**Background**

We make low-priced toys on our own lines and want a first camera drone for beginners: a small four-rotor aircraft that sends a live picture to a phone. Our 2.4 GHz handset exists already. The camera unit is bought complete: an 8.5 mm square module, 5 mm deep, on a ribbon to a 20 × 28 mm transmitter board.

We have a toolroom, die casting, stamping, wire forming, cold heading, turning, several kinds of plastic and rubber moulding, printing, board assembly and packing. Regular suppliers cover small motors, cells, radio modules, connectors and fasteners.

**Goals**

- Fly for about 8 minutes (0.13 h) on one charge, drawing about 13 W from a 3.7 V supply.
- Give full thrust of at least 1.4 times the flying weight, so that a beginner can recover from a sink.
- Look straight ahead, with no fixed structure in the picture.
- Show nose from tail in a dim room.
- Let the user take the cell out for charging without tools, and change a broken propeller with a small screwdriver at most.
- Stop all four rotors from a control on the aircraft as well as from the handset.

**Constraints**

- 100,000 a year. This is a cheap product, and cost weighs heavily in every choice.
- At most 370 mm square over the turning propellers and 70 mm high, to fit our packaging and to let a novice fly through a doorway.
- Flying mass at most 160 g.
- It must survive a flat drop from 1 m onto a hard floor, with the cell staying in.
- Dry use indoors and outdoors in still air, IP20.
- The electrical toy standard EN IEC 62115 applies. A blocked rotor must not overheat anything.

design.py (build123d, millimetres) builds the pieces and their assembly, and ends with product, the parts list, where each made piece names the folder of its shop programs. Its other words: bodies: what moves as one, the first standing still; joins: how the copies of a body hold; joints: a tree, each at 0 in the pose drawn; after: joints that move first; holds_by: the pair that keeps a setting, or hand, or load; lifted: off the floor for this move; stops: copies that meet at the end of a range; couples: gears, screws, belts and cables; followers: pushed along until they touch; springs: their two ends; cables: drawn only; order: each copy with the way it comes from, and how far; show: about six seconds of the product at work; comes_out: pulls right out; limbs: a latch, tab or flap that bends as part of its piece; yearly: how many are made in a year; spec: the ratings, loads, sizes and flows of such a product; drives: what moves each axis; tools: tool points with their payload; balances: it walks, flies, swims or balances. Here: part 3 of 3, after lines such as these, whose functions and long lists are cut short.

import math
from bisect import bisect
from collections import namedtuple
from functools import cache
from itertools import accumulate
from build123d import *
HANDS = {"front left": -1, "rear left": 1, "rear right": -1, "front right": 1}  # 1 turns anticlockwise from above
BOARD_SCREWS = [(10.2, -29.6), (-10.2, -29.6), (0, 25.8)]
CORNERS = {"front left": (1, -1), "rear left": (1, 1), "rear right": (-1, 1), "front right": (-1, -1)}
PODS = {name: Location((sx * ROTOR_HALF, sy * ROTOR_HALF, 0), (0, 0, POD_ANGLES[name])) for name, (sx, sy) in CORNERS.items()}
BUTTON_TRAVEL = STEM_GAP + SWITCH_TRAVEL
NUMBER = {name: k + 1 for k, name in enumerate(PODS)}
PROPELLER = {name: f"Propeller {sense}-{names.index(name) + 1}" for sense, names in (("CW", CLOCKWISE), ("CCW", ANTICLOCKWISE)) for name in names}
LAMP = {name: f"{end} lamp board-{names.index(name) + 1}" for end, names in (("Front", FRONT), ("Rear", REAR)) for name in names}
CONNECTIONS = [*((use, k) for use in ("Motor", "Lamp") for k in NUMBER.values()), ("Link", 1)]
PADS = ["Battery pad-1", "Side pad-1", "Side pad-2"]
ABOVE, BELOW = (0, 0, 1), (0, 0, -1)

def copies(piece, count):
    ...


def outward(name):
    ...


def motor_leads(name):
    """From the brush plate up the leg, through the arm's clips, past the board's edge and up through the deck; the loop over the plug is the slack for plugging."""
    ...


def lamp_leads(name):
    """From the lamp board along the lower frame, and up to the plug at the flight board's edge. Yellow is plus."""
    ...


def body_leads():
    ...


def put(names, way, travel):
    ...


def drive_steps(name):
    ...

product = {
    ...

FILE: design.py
    # VBAT, 3.0 to 4.2 V from the protected cell, by the BT2.0 plug (9 A) and the 22 AWG pigtail: 3 A in hover, 5.5 A at full throttle, 8.3 A at most.
    #   Motors: Q1 to Q4 (5 A, 20 A in pulses), JST PH plugs J2 to J5 and a 26 AWG pair in each arm. A blocked motor would draw 5.3 A; the controller reads
    #   each one's 10 milliohm shunt, holds it to 2 A, and stops all four if one stays there or above for 0.2 s.
    #   Q7 (P-channel, 8 milliohm, 20 A in pulses) feeds all four from VBAT. Its gate is pulled up, and the controller closes it through Q8.
    #   Lamps: Q5, plugs J6 to J9 and a 32 AWG pair in each arm, 10 mA each.
    #   Wi-Fi board: plug J10 and the four-wire link, 0.22 A. It feeds the camera through the ribbon.
    # +2V8 from regulator U4, 30 mA: controller U1, motion sensor U2, and receiver U3 with its wire aerial, all on the flight board.
    # Stop: the oval button holds the controller in reset through Q6, so the gates' pull-downs cut all four drives whatever the program does.
    #   Q7 opens too, as it does for a blocked motor, and so cuts a drive whose own transistor is shorted. Only a new start from the handset closes it.
    #   A closed throttle, a lost link or a flat cell stops them too, and opens Q7 as well. There are no brakes, encoders or fans.
    "cables": [*(wire for name in PODS for wire in (*motor_leads(name), *lamp_leads(name))), *body_leads()],
    "order": [
        {"put": ["Upper frame-1"]},
        *(step for name in PODS for step in drive_steps(name)),
        put(copies("Carrier screw", 8), BELOW, 40),  # the motor leads are then pressed into the arms' clips, and their plugs laid on the deck through its windows
        # the pigtail and the aerial are soldered to the bare board; the pigtail's socket drops through its slot as the board goes in
        {"group": "board", "steps": [{"put": ["Flight board-1"]}, put(["Power switch-1", "Switch plunger-1"], ABOVE, 10), put([f"{use} socket-{k}" for use, k in CONNECTIONS], ABOVE, 10)]},
        {"group": "nose", "steps": [{"put": ["Bezel-1"]}, put("Camera-1", (0, 1, 0), 12)]},
        {"group": "belly", "steps": [
            {"put": ["Lower frame-1"]}, put(copies("Lamp lens", 4), ABOVE, 10), put(list(LAMP.values()), ABOVE, 10), put("@board", ABOVE, 15), put(copies("Board screw", len(BOARD_SCREWS)), ABOVE, 12),
            *(put(f"Lamp plug-{k}", (CORNERS[name][0], 0, 0), 8) for name, k in NUMBER.items()), put("@nose", ABOVE, 15), put(PADS, BELOW, 15)]},
        put("@belly", BELOW, 50),
        put(copies("Frame screw", 8), BELOW, 15),
        put([*copies("Motor plug", 4), "Link plug-1"], ABOVE, 12),
        put("Foam tape-1", ABOVE, 10),
        put("Wi-Fi board-1", ABOVE, 10),
        put("Button spring-1", ABOVE, 10),
        put("Oval button-1", ABOVE, 15),
        put("Canopy-1", ABOVE, 30),
        put(copies("Canopy screw", 4), BELOW, 35),
        put(copies("Leg", 4), BELOW, 35),
        put(copies("Leg screw", 4), BELOW, 15),
        *(put(f"Pod cover-{k}", outward(name), 22) for name, k in NUMBER.items()),
        put(copies("Foot screw", 4), BELOW, 20),
        put(list(PROPELLER.values()), ABOVE, 15),
        put(copies("Propeller screw", 4), ABOVE, 12),
        {"group": "cell", "steps": [{"put": ["Battery-1", "Battery plug-1"]}, put("Battery socket-1", (0, -1, 0), 8)]},
        put("@cell", BELOW, 20),
        put("Battery door-1", BELOW, 15),
        put("Chin-1", BELOW, 12),
        put(copies("Chin screw", 2), BELOW, 15),
    ],
    "show": [
        {"move": {"power button": BUTTON_TRAVEL}, "seconds": 0.4},
        {"light": True, "move": {"power button": 0}, "seconds": 0.4},
        {"move": {f"{name} rotor": 360 for name in PODS}, "seconds": 1.2},
        {"move": {f"{name} rotor": 2520 for name in PODS}, "seconds": 2.5, "steady": True},
        {"move": {f"{name} rotor": 4320 if HANDS[name] > 0 else 3600 for name in PODS}, "seconds": 1.5, "steady": True},  # one diagonal runs faster, for yaw
    ],
    "spec": {"grams": 125, "volts": 3.7, "watts": 13, "run_hours": 0.13, "ip": 20},
}
